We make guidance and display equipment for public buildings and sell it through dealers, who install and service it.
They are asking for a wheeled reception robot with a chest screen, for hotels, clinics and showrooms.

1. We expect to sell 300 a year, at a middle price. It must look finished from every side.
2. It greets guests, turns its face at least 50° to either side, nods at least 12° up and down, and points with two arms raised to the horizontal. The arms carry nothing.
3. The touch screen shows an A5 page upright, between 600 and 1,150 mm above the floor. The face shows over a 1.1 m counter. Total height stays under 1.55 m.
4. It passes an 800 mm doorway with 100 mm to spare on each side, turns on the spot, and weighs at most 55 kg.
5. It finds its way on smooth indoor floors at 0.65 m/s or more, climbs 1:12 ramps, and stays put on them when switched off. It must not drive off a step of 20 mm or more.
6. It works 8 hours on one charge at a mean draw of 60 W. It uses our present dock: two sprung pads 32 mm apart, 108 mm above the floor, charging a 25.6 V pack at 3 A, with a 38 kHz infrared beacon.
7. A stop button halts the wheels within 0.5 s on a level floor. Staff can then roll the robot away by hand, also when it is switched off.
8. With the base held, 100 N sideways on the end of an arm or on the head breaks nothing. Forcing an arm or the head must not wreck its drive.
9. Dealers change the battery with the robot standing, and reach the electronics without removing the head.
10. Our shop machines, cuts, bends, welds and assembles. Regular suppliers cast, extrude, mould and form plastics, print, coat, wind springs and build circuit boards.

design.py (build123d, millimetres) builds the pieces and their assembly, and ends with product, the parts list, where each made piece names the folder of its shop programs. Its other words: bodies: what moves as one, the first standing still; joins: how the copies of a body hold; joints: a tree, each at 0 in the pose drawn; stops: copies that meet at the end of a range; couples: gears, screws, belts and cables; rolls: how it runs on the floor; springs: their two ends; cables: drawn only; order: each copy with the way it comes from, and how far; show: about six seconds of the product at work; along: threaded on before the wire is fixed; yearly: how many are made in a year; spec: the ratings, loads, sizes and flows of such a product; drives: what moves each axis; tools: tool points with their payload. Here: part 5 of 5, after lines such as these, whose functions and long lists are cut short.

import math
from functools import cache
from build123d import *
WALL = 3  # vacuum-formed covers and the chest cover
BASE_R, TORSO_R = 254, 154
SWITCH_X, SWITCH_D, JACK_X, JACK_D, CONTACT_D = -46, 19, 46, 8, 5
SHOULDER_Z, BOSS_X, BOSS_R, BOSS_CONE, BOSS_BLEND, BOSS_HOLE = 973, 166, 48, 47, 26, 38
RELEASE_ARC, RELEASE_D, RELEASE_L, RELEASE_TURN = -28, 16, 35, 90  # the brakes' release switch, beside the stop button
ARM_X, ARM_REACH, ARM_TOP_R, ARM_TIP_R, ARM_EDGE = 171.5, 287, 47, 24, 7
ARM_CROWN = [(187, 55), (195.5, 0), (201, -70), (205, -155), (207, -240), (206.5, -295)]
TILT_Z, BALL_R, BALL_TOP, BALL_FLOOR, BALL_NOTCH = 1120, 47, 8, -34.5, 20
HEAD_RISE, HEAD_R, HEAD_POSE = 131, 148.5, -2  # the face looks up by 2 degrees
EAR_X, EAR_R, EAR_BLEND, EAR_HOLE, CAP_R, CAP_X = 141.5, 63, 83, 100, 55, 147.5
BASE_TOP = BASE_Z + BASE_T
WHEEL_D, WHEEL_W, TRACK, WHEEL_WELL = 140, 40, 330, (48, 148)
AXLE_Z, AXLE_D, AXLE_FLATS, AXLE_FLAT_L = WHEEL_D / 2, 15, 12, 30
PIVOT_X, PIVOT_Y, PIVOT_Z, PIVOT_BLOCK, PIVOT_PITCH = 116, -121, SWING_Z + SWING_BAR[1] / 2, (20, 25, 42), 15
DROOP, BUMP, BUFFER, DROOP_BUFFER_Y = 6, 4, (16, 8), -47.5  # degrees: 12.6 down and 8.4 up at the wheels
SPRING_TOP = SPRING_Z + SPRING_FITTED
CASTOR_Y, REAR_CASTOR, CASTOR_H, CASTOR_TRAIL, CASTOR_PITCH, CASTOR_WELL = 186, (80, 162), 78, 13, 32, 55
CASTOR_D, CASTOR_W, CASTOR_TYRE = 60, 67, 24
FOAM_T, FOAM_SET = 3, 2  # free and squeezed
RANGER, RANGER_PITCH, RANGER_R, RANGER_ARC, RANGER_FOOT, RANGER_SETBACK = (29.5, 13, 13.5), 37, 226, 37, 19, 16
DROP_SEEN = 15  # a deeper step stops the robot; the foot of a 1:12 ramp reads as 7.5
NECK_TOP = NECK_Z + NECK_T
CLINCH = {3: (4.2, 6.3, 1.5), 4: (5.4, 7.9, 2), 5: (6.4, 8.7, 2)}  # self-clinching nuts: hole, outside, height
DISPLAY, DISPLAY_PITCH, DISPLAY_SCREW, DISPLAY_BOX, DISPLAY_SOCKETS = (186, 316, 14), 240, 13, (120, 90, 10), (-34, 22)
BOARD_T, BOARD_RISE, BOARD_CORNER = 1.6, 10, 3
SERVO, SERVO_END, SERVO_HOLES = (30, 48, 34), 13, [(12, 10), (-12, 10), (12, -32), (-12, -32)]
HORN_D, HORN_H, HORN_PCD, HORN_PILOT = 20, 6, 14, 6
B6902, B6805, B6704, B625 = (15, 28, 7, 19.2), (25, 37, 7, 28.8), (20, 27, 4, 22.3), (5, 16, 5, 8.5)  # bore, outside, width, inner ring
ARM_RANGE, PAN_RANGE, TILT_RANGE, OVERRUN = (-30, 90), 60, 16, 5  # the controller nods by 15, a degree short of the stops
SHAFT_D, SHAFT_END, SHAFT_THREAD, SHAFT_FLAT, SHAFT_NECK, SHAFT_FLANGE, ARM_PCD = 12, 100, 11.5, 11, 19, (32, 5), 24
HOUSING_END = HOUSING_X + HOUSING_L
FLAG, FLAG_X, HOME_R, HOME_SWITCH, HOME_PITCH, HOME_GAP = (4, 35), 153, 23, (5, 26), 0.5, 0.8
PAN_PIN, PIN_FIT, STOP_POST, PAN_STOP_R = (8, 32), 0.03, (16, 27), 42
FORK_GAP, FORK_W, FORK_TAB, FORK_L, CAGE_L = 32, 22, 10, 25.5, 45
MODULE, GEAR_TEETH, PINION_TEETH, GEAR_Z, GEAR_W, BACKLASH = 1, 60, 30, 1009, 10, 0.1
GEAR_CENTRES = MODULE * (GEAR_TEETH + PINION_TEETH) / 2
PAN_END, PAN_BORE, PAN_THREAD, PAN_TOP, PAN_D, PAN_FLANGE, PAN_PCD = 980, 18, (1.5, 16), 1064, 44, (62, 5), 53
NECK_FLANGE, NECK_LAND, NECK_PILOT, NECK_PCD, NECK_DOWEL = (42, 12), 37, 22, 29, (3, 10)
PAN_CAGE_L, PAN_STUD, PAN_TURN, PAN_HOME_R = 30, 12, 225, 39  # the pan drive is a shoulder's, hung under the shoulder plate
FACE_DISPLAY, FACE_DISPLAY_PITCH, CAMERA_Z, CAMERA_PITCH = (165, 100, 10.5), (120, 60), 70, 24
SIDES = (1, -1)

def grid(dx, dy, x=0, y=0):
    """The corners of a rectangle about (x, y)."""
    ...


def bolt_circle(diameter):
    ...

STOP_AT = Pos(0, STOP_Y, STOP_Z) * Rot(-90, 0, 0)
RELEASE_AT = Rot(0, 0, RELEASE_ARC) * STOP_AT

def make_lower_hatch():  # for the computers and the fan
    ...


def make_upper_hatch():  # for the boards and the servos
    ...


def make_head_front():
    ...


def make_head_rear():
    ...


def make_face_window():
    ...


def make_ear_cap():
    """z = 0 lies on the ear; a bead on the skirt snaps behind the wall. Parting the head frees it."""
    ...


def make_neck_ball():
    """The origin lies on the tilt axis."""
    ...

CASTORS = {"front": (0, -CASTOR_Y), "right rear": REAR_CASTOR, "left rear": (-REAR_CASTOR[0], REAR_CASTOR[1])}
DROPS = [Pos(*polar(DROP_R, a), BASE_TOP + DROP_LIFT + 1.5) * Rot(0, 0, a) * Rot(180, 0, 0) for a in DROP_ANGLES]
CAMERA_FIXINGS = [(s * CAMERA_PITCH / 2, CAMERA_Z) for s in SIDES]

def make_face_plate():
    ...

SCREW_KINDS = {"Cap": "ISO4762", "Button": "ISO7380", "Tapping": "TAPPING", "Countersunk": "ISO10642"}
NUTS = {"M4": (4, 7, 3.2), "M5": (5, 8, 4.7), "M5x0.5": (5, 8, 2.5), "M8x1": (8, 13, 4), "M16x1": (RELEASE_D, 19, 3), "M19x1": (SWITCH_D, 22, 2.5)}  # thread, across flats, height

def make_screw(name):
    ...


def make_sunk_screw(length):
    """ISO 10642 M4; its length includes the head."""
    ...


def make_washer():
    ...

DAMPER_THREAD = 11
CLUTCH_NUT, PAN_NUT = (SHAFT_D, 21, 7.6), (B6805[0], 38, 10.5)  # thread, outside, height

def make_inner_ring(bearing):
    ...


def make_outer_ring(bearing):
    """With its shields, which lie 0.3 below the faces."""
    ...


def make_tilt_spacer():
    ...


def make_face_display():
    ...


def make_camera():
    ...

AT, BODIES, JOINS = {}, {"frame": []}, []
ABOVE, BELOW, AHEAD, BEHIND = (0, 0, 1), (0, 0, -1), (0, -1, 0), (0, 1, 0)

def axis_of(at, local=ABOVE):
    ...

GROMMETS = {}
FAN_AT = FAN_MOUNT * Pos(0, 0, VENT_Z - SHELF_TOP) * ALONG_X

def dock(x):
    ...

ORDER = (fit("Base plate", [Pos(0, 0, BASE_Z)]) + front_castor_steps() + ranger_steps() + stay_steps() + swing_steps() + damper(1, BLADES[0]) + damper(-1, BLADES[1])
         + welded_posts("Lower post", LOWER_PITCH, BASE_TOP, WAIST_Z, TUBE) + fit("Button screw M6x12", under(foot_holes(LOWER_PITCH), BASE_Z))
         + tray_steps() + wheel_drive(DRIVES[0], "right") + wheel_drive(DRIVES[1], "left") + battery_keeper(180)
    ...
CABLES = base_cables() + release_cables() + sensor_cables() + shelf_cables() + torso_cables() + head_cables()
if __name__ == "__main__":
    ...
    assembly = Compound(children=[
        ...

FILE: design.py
        *[at * make_inner_ring(B6704) for at in AT["Bearing 6704 inner"]],  # Bearing 6704 inner
        *[at * make_outer_ring(B625) for at in AT["Bearing 625 outer"]],  # Bearing 625 outer
        *[at * make_inner_ring(B625) for at in AT["Bearing 625 inner"]],  # Bearing 625 inner
        *[at * make_neck_ball() for at in AT["Neck ball"]],  # Neck ball
        *[at * make_tilt_spacer() for at in AT["Tilt spacer"]],  # Tilt spacer
        *[at * make_head_front() for at in AT["Head front"]],  # Head front
        *[at * make_face_window() for at in AT["Face window"]],  # Face window
        *[at * make_face_plate() for at in AT["Face plate"]],  # Face plate
        *[at * make_face_display() for at in AT["Face display"]],  # Face display
        *[at * make_camera() for at in AT["Camera"]],  # Camera
        *[at * make_head_rear() for at in AT["Head rear"]],  # Head rear
        *[at * make_ear_cap() for at in AT["Ear cap"]],  # Ear cap
        *[at * make_lower_hatch() for at in AT["Lower hatch"]],  # Lower hatch
        *[at * make_upper_hatch() for at in AT["Upper hatch"]],  # Upper hatch
        *[at * make_washer() for at in AT["Washer M4"]],  # Washer M4
        *[at * make_screw("ISO7380 M3x6") for at in AT["Button screw M3x6"]],  # Button screw M3x6
        *[at * make_screw("ISO7380 M3x8") for at in AT["Button screw M3x8"]],  # Button screw M3x8
        *[at * make_screw("ISO7380 M4x6") for at in AT["Button screw M4x6"]],  # Button screw M4x6
        *[at * make_screw("ISO7380 M4x8") for at in AT["Button screw M4x8"]],  # Button screw M4x8
        *[at * make_screw("ISO7380 M4x10") for at in AT["Button screw M4x10"]],  # Button screw M4x10
        *[at * make_screw("ISO7380 M4x12") for at in AT["Button screw M4x12"]],  # Button screw M4x12
        *[at * make_screw("ISO7380 M5x16") for at in AT["Button screw M5x16"]],  # Button screw M5x16
        *[at * make_screw("ISO7380 M6x12") for at in AT["Button screw M6x12"]],  # Button screw M6x12
        *[at * make_screw("ISO4762 M2.5x6") for at in AT["Cap screw M2.5x6"]],  # Cap screw M2.5x6
        *[at * make_screw("ISO4762 M2.5x8") for at in AT["Cap screw M2.5x8"]],  # Cap screw M2.5x8
        *[at * make_screw("ISO4762 M3x6") for at in AT["Cap screw M3x6"]],  # Cap screw M3x6
        *[at * make_screw("ISO4762 M3x10") for at in AT["Cap screw M3x10"]],  # Cap screw M3x10
        *[at * make_screw("ISO4762 M4x10") for at in AT["Cap screw M4x10"]],  # Cap screw M4x10
        *[at * make_screw("ISO4762 M4x16") for at in AT["Cap screw M4x16"]],  # Cap screw M4x16
        *[at * make_screw("ISO4762 M4x30") for at in AT["Cap screw M4x30"]],  # Cap screw M4x30
        *[at * make_screw("ISO4762 M5x8") for at in AT["Cap screw M5x8"]],  # Cap screw M5x8
        *[at * make_screw("ISO4762 M5x10") for at in AT["Cap screw M5x10"]],  # Cap screw M5x10
        *[at * make_screw("ISO4762 M5x16") for at in AT["Cap screw M5x16"]],  # Cap screw M5x16
        *[at * make_screw("ISO4762 M6x10") for at in AT["Cap screw M6x10"]],  # Cap screw M6x10
        *[at * make_screw("ISO4762 M6x12") for at in AT["Cap screw M6x12"]],  # Cap screw M6x12
        *[at * make_screw("ISO4762 M6x16") for at in AT["Cap screw M6x16"]],  # Cap screw M6x16
        *[at * make_sunk_screw(12) for at in AT["Countersunk screw M4x12"]],  # Countersunk screw M4x12
        *[at * make_screw("TAPPING 2.9x9.5") for at in AT["Tapping screw 2.9x9.5"]],  # Tapping screw 2.9x9.5
        *[at * make_screw("TAPPING 2.9x13") for at in AT["Tapping screw 2.9x13"]],  # Tapping screw 2.9x13
    ])

WHITE, YELLOW, FRAME_COAT, ZINC, NATURAL = "white paint", "#d9c53a paint", "black paint", "zinc steel", "aluminium"
ABS, DC01, S235, STAINLESS, STAINLESS_BAR = "ABS", "steel DC01", "mild steel S235", "stainless steel 304", "stainless steel 303"
AL_SHEET, AL_BAR, BRASS = "aluminium 5052-H32", "aluminium 6061-T6", "brass C360"
MADE = [
    (ABS, YELLOW, "Base ring front, Base ring rear, Waist band, Chest cover, Nape cover, Ear cap"),
    (ABS, WHITE, "Skirt front, Skirt rear, Lower hatch, Upper hatch, Slot floor, Torso front, Torso rear, Shoulder rim, Right front rim, Left front rim, "
                 "Arm shell, Arm back, Head front, Head rear, Neck ball"),
    (ABS, "white plastic", "Seam strip"),
    ("PA12", "white plastic", "Speaker duct"),
    ("acrylic", "black plastic", "Base window, Face window"),  # smoked, so that displays and sensors work through them
    ("foam", "black rubber", "Screen gasket, Battery pad, Speaker gasket"),
    (S235, FRAME_COAT, "Base plate, Lower post, Upper post, Post foot"),
    (S235, ZINC, "Axle clamp, Spring bridge, Shoulder hanger"),
    (DC01, ZINC, "Castor bridge, Battery tray, Battery keeper, Short ranger bracket, Tall ranger bracket, Sensor deck, Electronics deck, "
                 "Ring bracket, Ring stay, Skirt foot bracket, Skirt tongue, Band bracket, Torso bracket, Torso tongue, Hatch lug, Speaker bracket, Fan bracket, "
                 "Right screen rail, Left screen rail, Right torso rail, Left torso rail, Nape bracket, Seam lug, Drive fork, Arm spar"),
    (STAINLESS, "stainless steel", "Clutch washer, Clutch plate, Damper blade"),
    (STAINLESS_BAR, "stainless steel", "Swing shaft, Shoulder shaft, Pan pinion"),
    (AL_SHEET, NATURAL, "Waist plate, Shoulder plate, Servo plate, Tilt yoke, Tilt cheek, Head carrier, Face plate"),
    (AL_BAR, NATURAL, "Right swing arm, Left swing arm, Pivot block, Spring post, Pillar, Shoulder housing, Bearing spacer, "
                      "Pan housing, Pan shaft, Pan spacer, Stop post"),
    (BRASS, "brass", "Pan gear"),
    ("spring steel", "blackened steel", "Wheel spring, Damper spring"),
    (BRASS, "nickel", "Dock contact"),
    ("FR4", "green plastic", "Base board, Body board"),
]
# Screws in metal take medium threadlocker, and the pan gears grease.
STANDARD = {"Lock nut M4": "ISO10511 M4", "Lock nut M5": "ISO7040 M5", "Nut M5": "ISO4032 M5", "Home nut": "ISO4035 M5x0.5", "Socket nut": "ISO4035 M8x1",
            "Charge socket": "JACK 5.5x2.1", "Flag pin": "ISO2338 {}x{}".format(*FLAG), "Pan pin": "ISO2338 {}x{}".format(*PAN_PIN),
            "Neck dowel": "ISO2338 {}x{}".format(*NECK_DOWEL), "Washer M4": "ISO7089 M4", "Damper washer": "ISO7089 M8", "Buffer": "FOOT {}x{}".format(*BUFFER),
            **{f"Clinch nut M{d}": f"CLINCH M{d}" for d in CLINCH},
            **{f"Bearing {size} {part}": f"BEARING {size}" for size in (625, 6805, 6902) for part in ("inner", "outer")},
            **{name: f"{SCREW_KINDS[name.split()[0]]} {name.split()[-1]}" for name in AT if name.split()[0] in SCREW_KINDS}}
PITCH = {2.5: 0.45, 3: 0.5, 4: 0.7, HOME_SWITCH[0]: HOME_PITCH, 6: 1, SHAFT_D: 1, RELEASE_D: 1, SWITCH_D: 1, 22: 1.5, PAN_NUT[0]: PAN_THREAD[0]}


def thread(d, start, end, male=False):
    return {"male": male, "d": d, "pitch": PITCH[d], "from": list(start), "to": list(end)}


def threads(d, points, z0, z1, male=False):
    return [thread(d, (*p, z0), (*p, z1), male) for p in points]


def bought(name, material, finish, grams, *tapped):
    return {"bought": name, "material": material, "finish": finish, "grams": grams, **({"threads": sum(tapped, [])} if tapped else {})}


HUB_SERVO = "hub servo motor 5.5 inch, 24 V 150 W, 3 N m rated, with Hall sensors, 1024-line encoder and 2 N m spring-applied brake, 24 V 15 W"
BRAKE_RELEASE = "panel selector switch 16 mm, 2 positions, maintained, 1 NO, 3 A 30 V DC"
BUS_SERVO = "bus servo 12 V, 1.5 N m rated, 4.4 N m stall, 2.7 A, steel gears 250:1, magnetic absolute encoder"
CASTOR, AXIAL_FAN = "twin-wheel swivel castor 60 mm with plate and polyurethane treads, 50 kg", "80 mm fan with brushless motor, 12 V 2 W"
STOP_BUTTON, PUSH_SWITCH = "latching mushroom stop button 22 mm, 2 NC contacts, 6 A", "latching push switch 19 mm, 36 V 10 A"
TERMINAL, THIN_BEARING = "crimp ring terminal M5, blue, 1.5-2.5 mm2", "thin section ball bearing 6704, 20 x 27 x 4, 0.7 kN static"
CENTRE, BLACK = [(0, 0)], "black plastic"
DROP_SET = DROPS[0].position.Z - RANGER[2] + DROP_SEEN
UNITS = {
    "Hub stator": bought(HUB_SERVO, "steel", "steel", 1550),
    "Hub rotor": bought(HUB_SERVO, "aluminium", "black paint", 800),
    "Hub tyre": bought(HUB_SERVO, "rubber", "black rubber", 250),
    "Castor mount": bought(CASTOR, "steel", ZINC, 70),
    "Castor fork": bought(CASTOR, "PA6", BLACK, 50),
    "Castor wheels": bought(CASTOR, "polyurethane", BLACK, 130),
    "Damper screw": bought("shoulder screw ISO 7379 8 x 20, M6", "steel", "blackened steel", 15, threads(6, CENTRE, 0, -DAMPER_THREAD, True)),
    "Damper pad": bought("friction washer 20 x 8.2 x 1.5", "phenolic laminate", "brown plastic", 0.7),
    "Stud washer": bought("large washer ISO 7093, 3.2 x 9 x 0.8", "steel", ZINC, 0.35),
    "Bush": bought("sintered bronze bush 14 x 18 x 18", "sintered bronze", "bronze", 12),
    "Swing pin": bought("slotted spring pin ISO 8752 4 x 24, heavy duty, 11.24 kN", "spring steel", "oiled spring steel", 1.411),
    "Tray standoff": bought("brass spacer M4 x 30, tapped at both ends", "brass", "brass", 9,
                            threads(4, CENTRE, 0, 10), threads(4, CENTRE, CASTOR_H - BASE_TOP, CASTOR_H - BASE_TOP - 10)),
    "Edge strip": bought("self-adhesive rubber U edge strip 5 x 8 for 3 mm sheet, 80 long", "rubber", "black rubber", 1.8),
    "Battery": bought("LiFePO4 battery pack 25.6 V 20 Ah 30 A, with protection board and thermistor", "ABS", "blue plastic", 5200),
    "Ranger": bought("infrared distance sensor 5 V, 10 to 80 cm", "ABS", BLACK, 4),
    "Drop sensor": bought(f"infrared distance sensor 5 V with background suppression, digital output, adjustable 20 to 100 mm, set to {DROP_SET:g} mm", "ABS", BLACK, 4),
    "Sensor spacer": bought("aluminium spacer 3.2 x 6 x 5", "aluminium", "aluminium", 0.3),
    "Home switch": bought("inductive proximity switch M5 x 0.5, 10 to 30 V, NPN, 1.5 mm", "stainless steel", "stainless steel", 4,
                          threads(HOME_SWITCH[0], CENTRE, 0, -HOME_SWITCH[1], True)),
    "Clutch nut": bought("self-locking shaft nut GUK M12 x 1", "steel", ZINC, 10, threads(SHAFT_D, CENTRE, 0, CLUTCH_NUT[2])),
    "Pan nut": bought("self-locking shaft nut GUK M25 x 1.5", "steel", ZINC, 45, threads(PAN_NUT[0], CENTRE, 0, PAN_NUT[2])),
    "Pan key": bought("parallel key DIN6885 A 3 x 3 x 16, steel C45", "steel C45", "steel", 1.1),
    "Terminal ring": bought(TERMINAL, "copper, tinned", "tin", 0.76),
    "Terminal sleeve": bought(TERMINAL, "pvc", "blue plastic", 0.09),
    "Lidar": bought("360 degree lidar 5 V 2 W, 25 m", "PC", BLACK, 190),
    "Wheel driver": bought("two-channel hub servo driver 24 to 48 V, 15 A a channel, RS485, isolated quick-stop input, low-side brake outputs", "aluminium", "black paint", 430),
    "Converter": bought("DC-DC converter 18 to 36 V in, 12 V 15 A out, with an isolated enable input", "aluminium", "aluminium", 300),
    "Logic converter": bought("DC-DC converter 18 to 36 V in, 12 V 10 A out on four outlets, always on", "aluminium", "aluminium", 300),
    "Navigation computer": bought("fanless navigation computer with inertial sensor, 12 V 12 W", "aluminium", "black paint", 750),
    "Interface computer": bought("fanless interface computer, quad core 1.8 GHz, 12 V 10 W", "aluminium", "black paint", 750),
    "Fan frame": bought(AXIAL_FAN, "PBT", BLACK, 55),
    "Fan rotor": bought(AXIAL_FAN, "PBT", BLACK, 30),
    "Speaker": bought("full-range speaker 3 inch in a sealed back box, 8 ohm 10 W", "steel", "black paint", 300),
    "Voice module": bought("USB voice module 12 V, with five microphone inputs, codec, echo canceller and 2 x 10 W amplifier", "aluminium", "black paint", 120),
    "Board standoff": bought("brass spacer M3 x 10 with a 6 mm stud", "brass", "brass", 2.2,
                             threads(3, CENTRE, 0, -6, True), threads(3, CENTRE, BOARD_RISE, BOARD_RISE - 6)),
    "Pan standoff": bought("brass spacer M4 x 45 with a 12 mm stud", "brass", "brass", 16.5,
                           threads(4, CENTRE, 0, -PAN_STUD, True), threads(4, CENTRE, CAGE_L, CAGE_L - 8)),
    "Cage standoff": bought("brass spacer M4 x 45, tapped at both ends", "brass", "brass", 14,
                            threads(4, CENTRE, 0, 10), threads(4, CENTRE, CAGE_L, CAGE_L - 10)),
    "Servo case": bought(BUS_SERVO, "aluminium", "black paint", 85, threads(2.5, SERVO_HOLES, 0, -8), threads(2.5, SERVO_HOLES, -SERVO[2], 8 - SERVO[2])),
    "Servo horn": bought(BUS_SERVO, "aluminium", "aluminium", 7, threads(2.5, bolt_circle(HORN_PCD), HORN_H, HORN_H - 8)),
    "Shim": bought("shim ring 12 x 18 x 1, steel, DIN 988", "steel", "steel", 1.1),
    "Lining": bought("friction washer 28 x 12.2 x 1.5, for slip clutches", "phenolic laminate", "brown plastic", 1.4),
    "Disc spring": bought("disc spring DIN 2093 C, 25 x 12.2 x 0.7, 600 N", "spring steel", "blackened steel", 2),
    "Bearing 6704 outer": bought(THIN_BEARING, "steel", "steel", 3.5),
    "Bearing 6704 inner": bought(THIN_BEARING, "steel", "steel", 2.4),
    "Tilt spacer": bought("steel spacer 5.2 x 10 x 4", "steel", ZINC, 1.8),
    "Sonar sleeve": bought("decoupling sleeve for a 16 mm ultrasonic transducer", "silicone", "light grey rubber", 1),
    "Sonar": bought("ultrasonic transducer 16 mm, 40 kHz, closed face", "aluminium", WHITE, 4),
    "Rear sonar": bought("ultrasonic distance sensor 16 mm, 5 V, closed face, pulse output", "aluminium", WHITE, 7),
    "Dock receiver": bought("infrared receiver 16 mm for a dock's beacon, 5 V, 38 kHz", "PC", BLACK, 4),
    "Microphone": bought("electret microphone 6 mm with leads, 2 V", "aluminium", "dark grey paint", 0.25),
    "Power switch": bought(PUSH_SWITCH, "stainless steel", "stainless steel", 22, threads(SWITCH_D, CENTRE, 0, -28, True)),
    "Switch button": bought(PUSH_SWITCH, "stainless steel", "stainless steel", 2),
    "Switch nut": bought(PUSH_SWITCH, "brass", "nickel", 3, threads(SWITCH_D, CENTRE, 0, 2.5)),
    "Stop body": bought(STOP_BUTTON, "PA6", BLACK, 14, threads(22, CENTRE, 0, -13, True)),
    "Stop head": bought(STOP_BUTTON, "PA6", "red plastic", 14),
    "Stop nut": bought(STOP_BUTTON, "PA6", "grey plastic", 4, threads(22, CENTRE, 0, 6)),
    "Stop contacts": bought(STOP_BUTTON, "PA6", "grey plastic", 28),
    "Release body": bought(BRAKE_RELEASE, "PA6", BLACK, 10, threads(RELEASE_D, CENTRE, 0, -RELEASE_L, True)),
    "Release handle": bought(BRAKE_RELEASE, "PA6", BLACK, 3),
    "Release nut": bought(BRAKE_RELEASE, "steel", ZINC, 3, threads(RELEASE_D, CENTRE, 0, NUTS["M16x1"][2])),
    "Lean label": bought("self-adhesive polycarbonate label 150 x 14, printed: Please do not lean on the robot", "PC", "white plastic", 0.8),
    "Push label": bought("self-adhesive polycarbonate label 102 x 30, printed: Brakes shut? Push only at the waist", "PC", "white plastic", 1.1),
    "Chest display": bought("13.3 inch touch display module, 12 V 9 W", "glass", BLACK, 1150,
                            *[[thread(3, (s * DISPLAY[0] / 2, y, z), (s * (DISPLAY[0] / 2 - 8), y, z))]
                              for s in SIDES for y in (DISPLAY_PITCH / 2, -DISPLAY_PITCH / 2) for z in [WALL + FOAM_SET - DISPLAY_SCREW]]),
    "Face display": bought("7 inch USB display module with a hub port, 5 V 2.5 W", "glass", BLACK, 210, threads(3, grid(*FACE_DISPLAY_PITCH), 0, 6.5)),
    **{name: {"bought": f"split rubber cable grommet for a {length} x {width} opening in {t} mm sheet", "material": "rubber", "finish": "black rubber"}
       for name, (length, width, t, _) in GROMMETS.items()},
    "Camera": bought("USB camera module 2 megapixels, 5 V", "FR4", BLACK, 10, threads(2.5, [(x, 0) for x, _ in CAMERA_FIXINGS], 0, 5.5)),
}


def hinge(name, on, moves, at, axis, **more):
    return {"name": name, "type": "hinge", "on": on, "moves": moves, "at": list(at), "axis": list(axis), **more}


def slide(name, moves, at, axis, travel, **more):
    return {"name": name, "type": "slide", "on": "frame", "moves": moves, "at": list(at), "axis": list(axis), "range": travel, **more}


def drive(joint, fixed, moving, rated, peak, speed, brake=False):
    return {"joint": joint, "by": [fixed, moving], "rated": rated, "peak": peak, "speed": speed, "brake": brake}


SIDE_NAMES = [(1, 1, "right"), (2, -1, "left")]  # copy, sign of x, name
ARM_AXIS = (-1, 0, 0)

product = {
    "name": "Reception robot",
    "yearly": 300,
    "pieces": {**{name: {"folder": name.lower().replace(" ", "_"), "material": material, "finish": finish}
                  for material, finish, names in MADE for name in names.split(", ")},
               **{name: {"bought": size} for name, size in STANDARD.items()}, **UNITS},
    "bodies": {**BODIES, "frame": ["Base plate-1"]},
    # "glue" is methacrylate on the covers, tape on the windows and the foam, retaining compound on pins and bearings
    "joins": JOINS + [[f"Ear cap-{k}", "Head rear-1", "snap"] for k in (1, 2)],
    # The ranges of arms and pan are the controller's: forced, the head pans on to its stop posts, and an arm goes all round
    "joints": [  # below 0 the wheels reach into a dip of the floor, such as the foot of a 1:12 ramp, which takes 7.5 mm
        hinge("suspension", "frame", "swing axle", (0, PIVOT_Y, PIVOT_Z), (1, 0, 0), range=[-DROOP, BUMP]),
        *[hinge(f"{side} wheel", "swing axle", f"{side} wheel", (s * TRACK / 2, 0, AXLE_Z), (1, 0, 0)) for _, s, side in SIDE_NAMES],
        *[hinge(f"{end} swivel", "frame", f"{end} castor", (x, y, CASTOR_H), ABOVE) for end, (x, y) in CASTORS.items()],
        *[hinge(f"{end} castor wheels", f"{end} castor", f"{end} castor wheels", (x, y + CASTOR_TRAIL, CASTOR_D / 2), (1, 0, 0)) for end, (x, y) in CASTORS.items()],
        *[hinge(f"{side} shoulder", "frame", f"{side} arm", (s * HOUSING_END, 0, SHOULDER_Z), ARM_AXIS, range=list(ARM_RANGE)) for _, s, side in SIDE_NAMES],
        hinge("pan", "frame", "neck", (0, 0, NECK_TOP), ABOVE, range=[-PAN_RANGE, PAN_RANGE]),
        hinge("pan pinion", "frame", "pan pinion", (0, GEAR_CENTRES, NECK_TOP), ABOVE),
        hinge("tilt", "neck", "head", (0, 0, TILT_Z), (1, 0, 0), range=[-TILT_RANGE - HEAD_POSE, TILT_RANGE - HEAD_POSE]),
        hinge("fan", "frame", "fan", FAN_AT.position, BEHIND),
        slide("stop button", "stop button", STOP_AT.position, AHEAD, [0, 5]),
        slide("switch button", "switch button", dock(SWITCH_X).position, AHEAD, [0, 1.5]),
        hinge("brake release", "frame", "release handle", RELEASE_AT.position, axis_of(RELEASE_AT), range=[-RELEASE_TURN, 0]),
    ],
    "stops": [{"joint": "suspension", "at": -DROOP, "between": ["Right swing arm-1", "Buffer-1"]},
              {"joint": "suspension", "at": BUMP, "between": ["Right swing arm-1", "Buffer-3"]},
              *[{"joint": "tilt", "at": s * TILT_RANGE - HEAD_POSE, "between": [f"Cap screw M5x8-{k}", "Tilt yoke-1"]} for k, s in zip((5, 6), SIDES)]],
    "couples": [{"follows": "pan pinion", "drive": "pan", "ratio": -GEAR_TEETH / PINION_TEETH, "between": ["Pan pinion-1", "Pan gear-1"]}],
    "springs": [{"copy": f"Wheel spring-{k}", "from": ["frame", [at.position.X, at.position.Y, SPRING_TOP]],
                 "to": ["swing axle", list(at.position)]} for k, at in enumerate(AT["Wheel spring"], 1)],
    "drives": [
        *[drive(f"{side} wheel", f"Hub stator-{k}", f"Hub rotor-{k}", 3, 6, 600, brake=True) for k, _, side in SIDE_NAMES],  # the driver is set to pull with 3 at most
        *[drive(f"{side} shoulder", f"Servo case-{k + 1}", f"Servo horn-{k + 1}", 1.5, 2, 60) for k, _, side in SIDE_NAMES],  # the clutch limits the peak
        drive("pan", "Servo case-1", "Servo horn-1", 2.7, 3.6, 60),  # behind gears of 2:1, which lose a tenth; the clutch limits the peak
        drive("tilt", "Servo case-4", "Servo horn-4", 1.5, 4.4, 40),
        drive("fan", "Fan frame-1", "Fan rotor-1", 0.003, 0.005, 18000),
    ],
    "tools": [{"on": f"Arm shell-{k}", "at": [s * (ARM_CROWN[-1][0] - 5), 0, SHOULDER_Z - ARM_REACH], "payload_kg": 0} for k, s, _ in SIDE_NAMES],
    "rolls": {"along": list(AHEAD), "wheels": [*[[f"{side} wheel", f"Hub tyre-{k}"] for k, _, side in SIDE_NAMES],
                                               *[[f"{end} castor wheels", f"Castor wheels-{k}"] for k, end in enumerate(CASTORS, 1)]]},
    # Rails. Battery 25.6 V, 20 A fuse on the base board; the dock contacts and the charge socket feed it through diodes, 3 A.
    #   Switched 25.6 V, 3 A: power switch -> base board (5 V and 3.3 V for its controller and the sensors) -> left converter.
    #   Drive 25.6 V, 16 A: the base board's relay, closed after a precharge and checked for a welded contact -> wheel driver; 10 A fuse -> right converter.
    #   Stop, two channels on a four-core lead: one contact breaks the plus and the other the minus of the driver's quick-stop input, the right
    #   converter's enable input and the relay's coil. Either stops the robot; the controller reads both and locks out if they differ,
    #   and a short between the channels blows their 1 A fuse.
    #   The servos are dead at once: the arms hang, and the head sinks onto its stop. The wheels stop in 0.45 s; a capacitor holds the relay for 0.6 s.
    #   Logic 12 V, 7 A: left converter, which has no enable input -> both computers (lidar, fan, face display and camera hang on them), chest display, body board -> 3 A fuse -> voice module.
    #   Servo 12 V, 11 A at stall: right converter -> body board -> a 3 A fuse for each of the four bus servos.
    # Hub motors with Hall sensors, encoders and brakes: wheel driver, a 6 mm cable each. Without power the brakes close and hold on a 1:12 ramp.
    #   Brakes 25.6 V, 1.3 A: drive rail -> 2 A fuse and diode on the base board -> the driver's brake terminals, 3.5 mm; the driver switches each coil's minus.
    #   The selector beside the stop button (base board, two wires of 1.6 mm) opens both with the robot stopped or switched off: it feeds the coils from the battery
    #   through a second 2 A fuse and diode, grounds them through two MOSFETs, and bars driving meanwhile.
    # Servos with their encoders: RS485 ports of the body board, 3.5 mm. Home switches: body board, 2 mm. Speakers, 3 mm, microphones, 1.5 mm: voice module.
    # Rangers, drop sensors, sonars and dock receiver: sensor ports of the base board, 2.5 mm. Stop button: base board, 5 mm.
    "cables": CABLES,
    "order": ORDER,  # the cables are laid before the covers go on
    "show": [
        {"move": {"roll": 400}, "seconds": 1.5},
        {"move": {"pan": -45, "tilt": -10, "left shoulder": 80}, "seconds": 1.4},
        {"move": {"pan": 0, "tilt": 16, "left shoulder": -20, "right shoulder": 30}, "seconds": 1.6},
        {"move": {"pan": 55, "tilt": 0, "left shoulder": 0, "right shoulder": 90}, "seconds": 1.2},
        {"move": {"roll": 700, "pan": 0, "right shoulder": 0}, "seconds": 1.5},
    ],
    # standing free, its first castor lifts at about 42 N on the head or 60 N on the screen.
    "spec": {"size": [2 * BASE_R, 2 * BASE_R, 1400], "grams": 45000, "volts": 25.6, "watts": 60, "run_hours": 8,
             "loads": [*[{"on": f"Arm shell-{k}", "newtons": 100, "way": [1, 0, 0], "at": [s * (ARM_CROWN[-1][0] - 5), 0, SHOULDER_Z - ARM_REACH + ARM_TIP_R]}
                         for k, s, _ in SIDE_NAMES],
                       {"on": "Head front-1", "newtons": 100, "way": [-1, 0, 0], "at": [EAR_X, -EAR_R, TILT_Z + HEAD_RISE]}]},  # a hand's pull and push
}
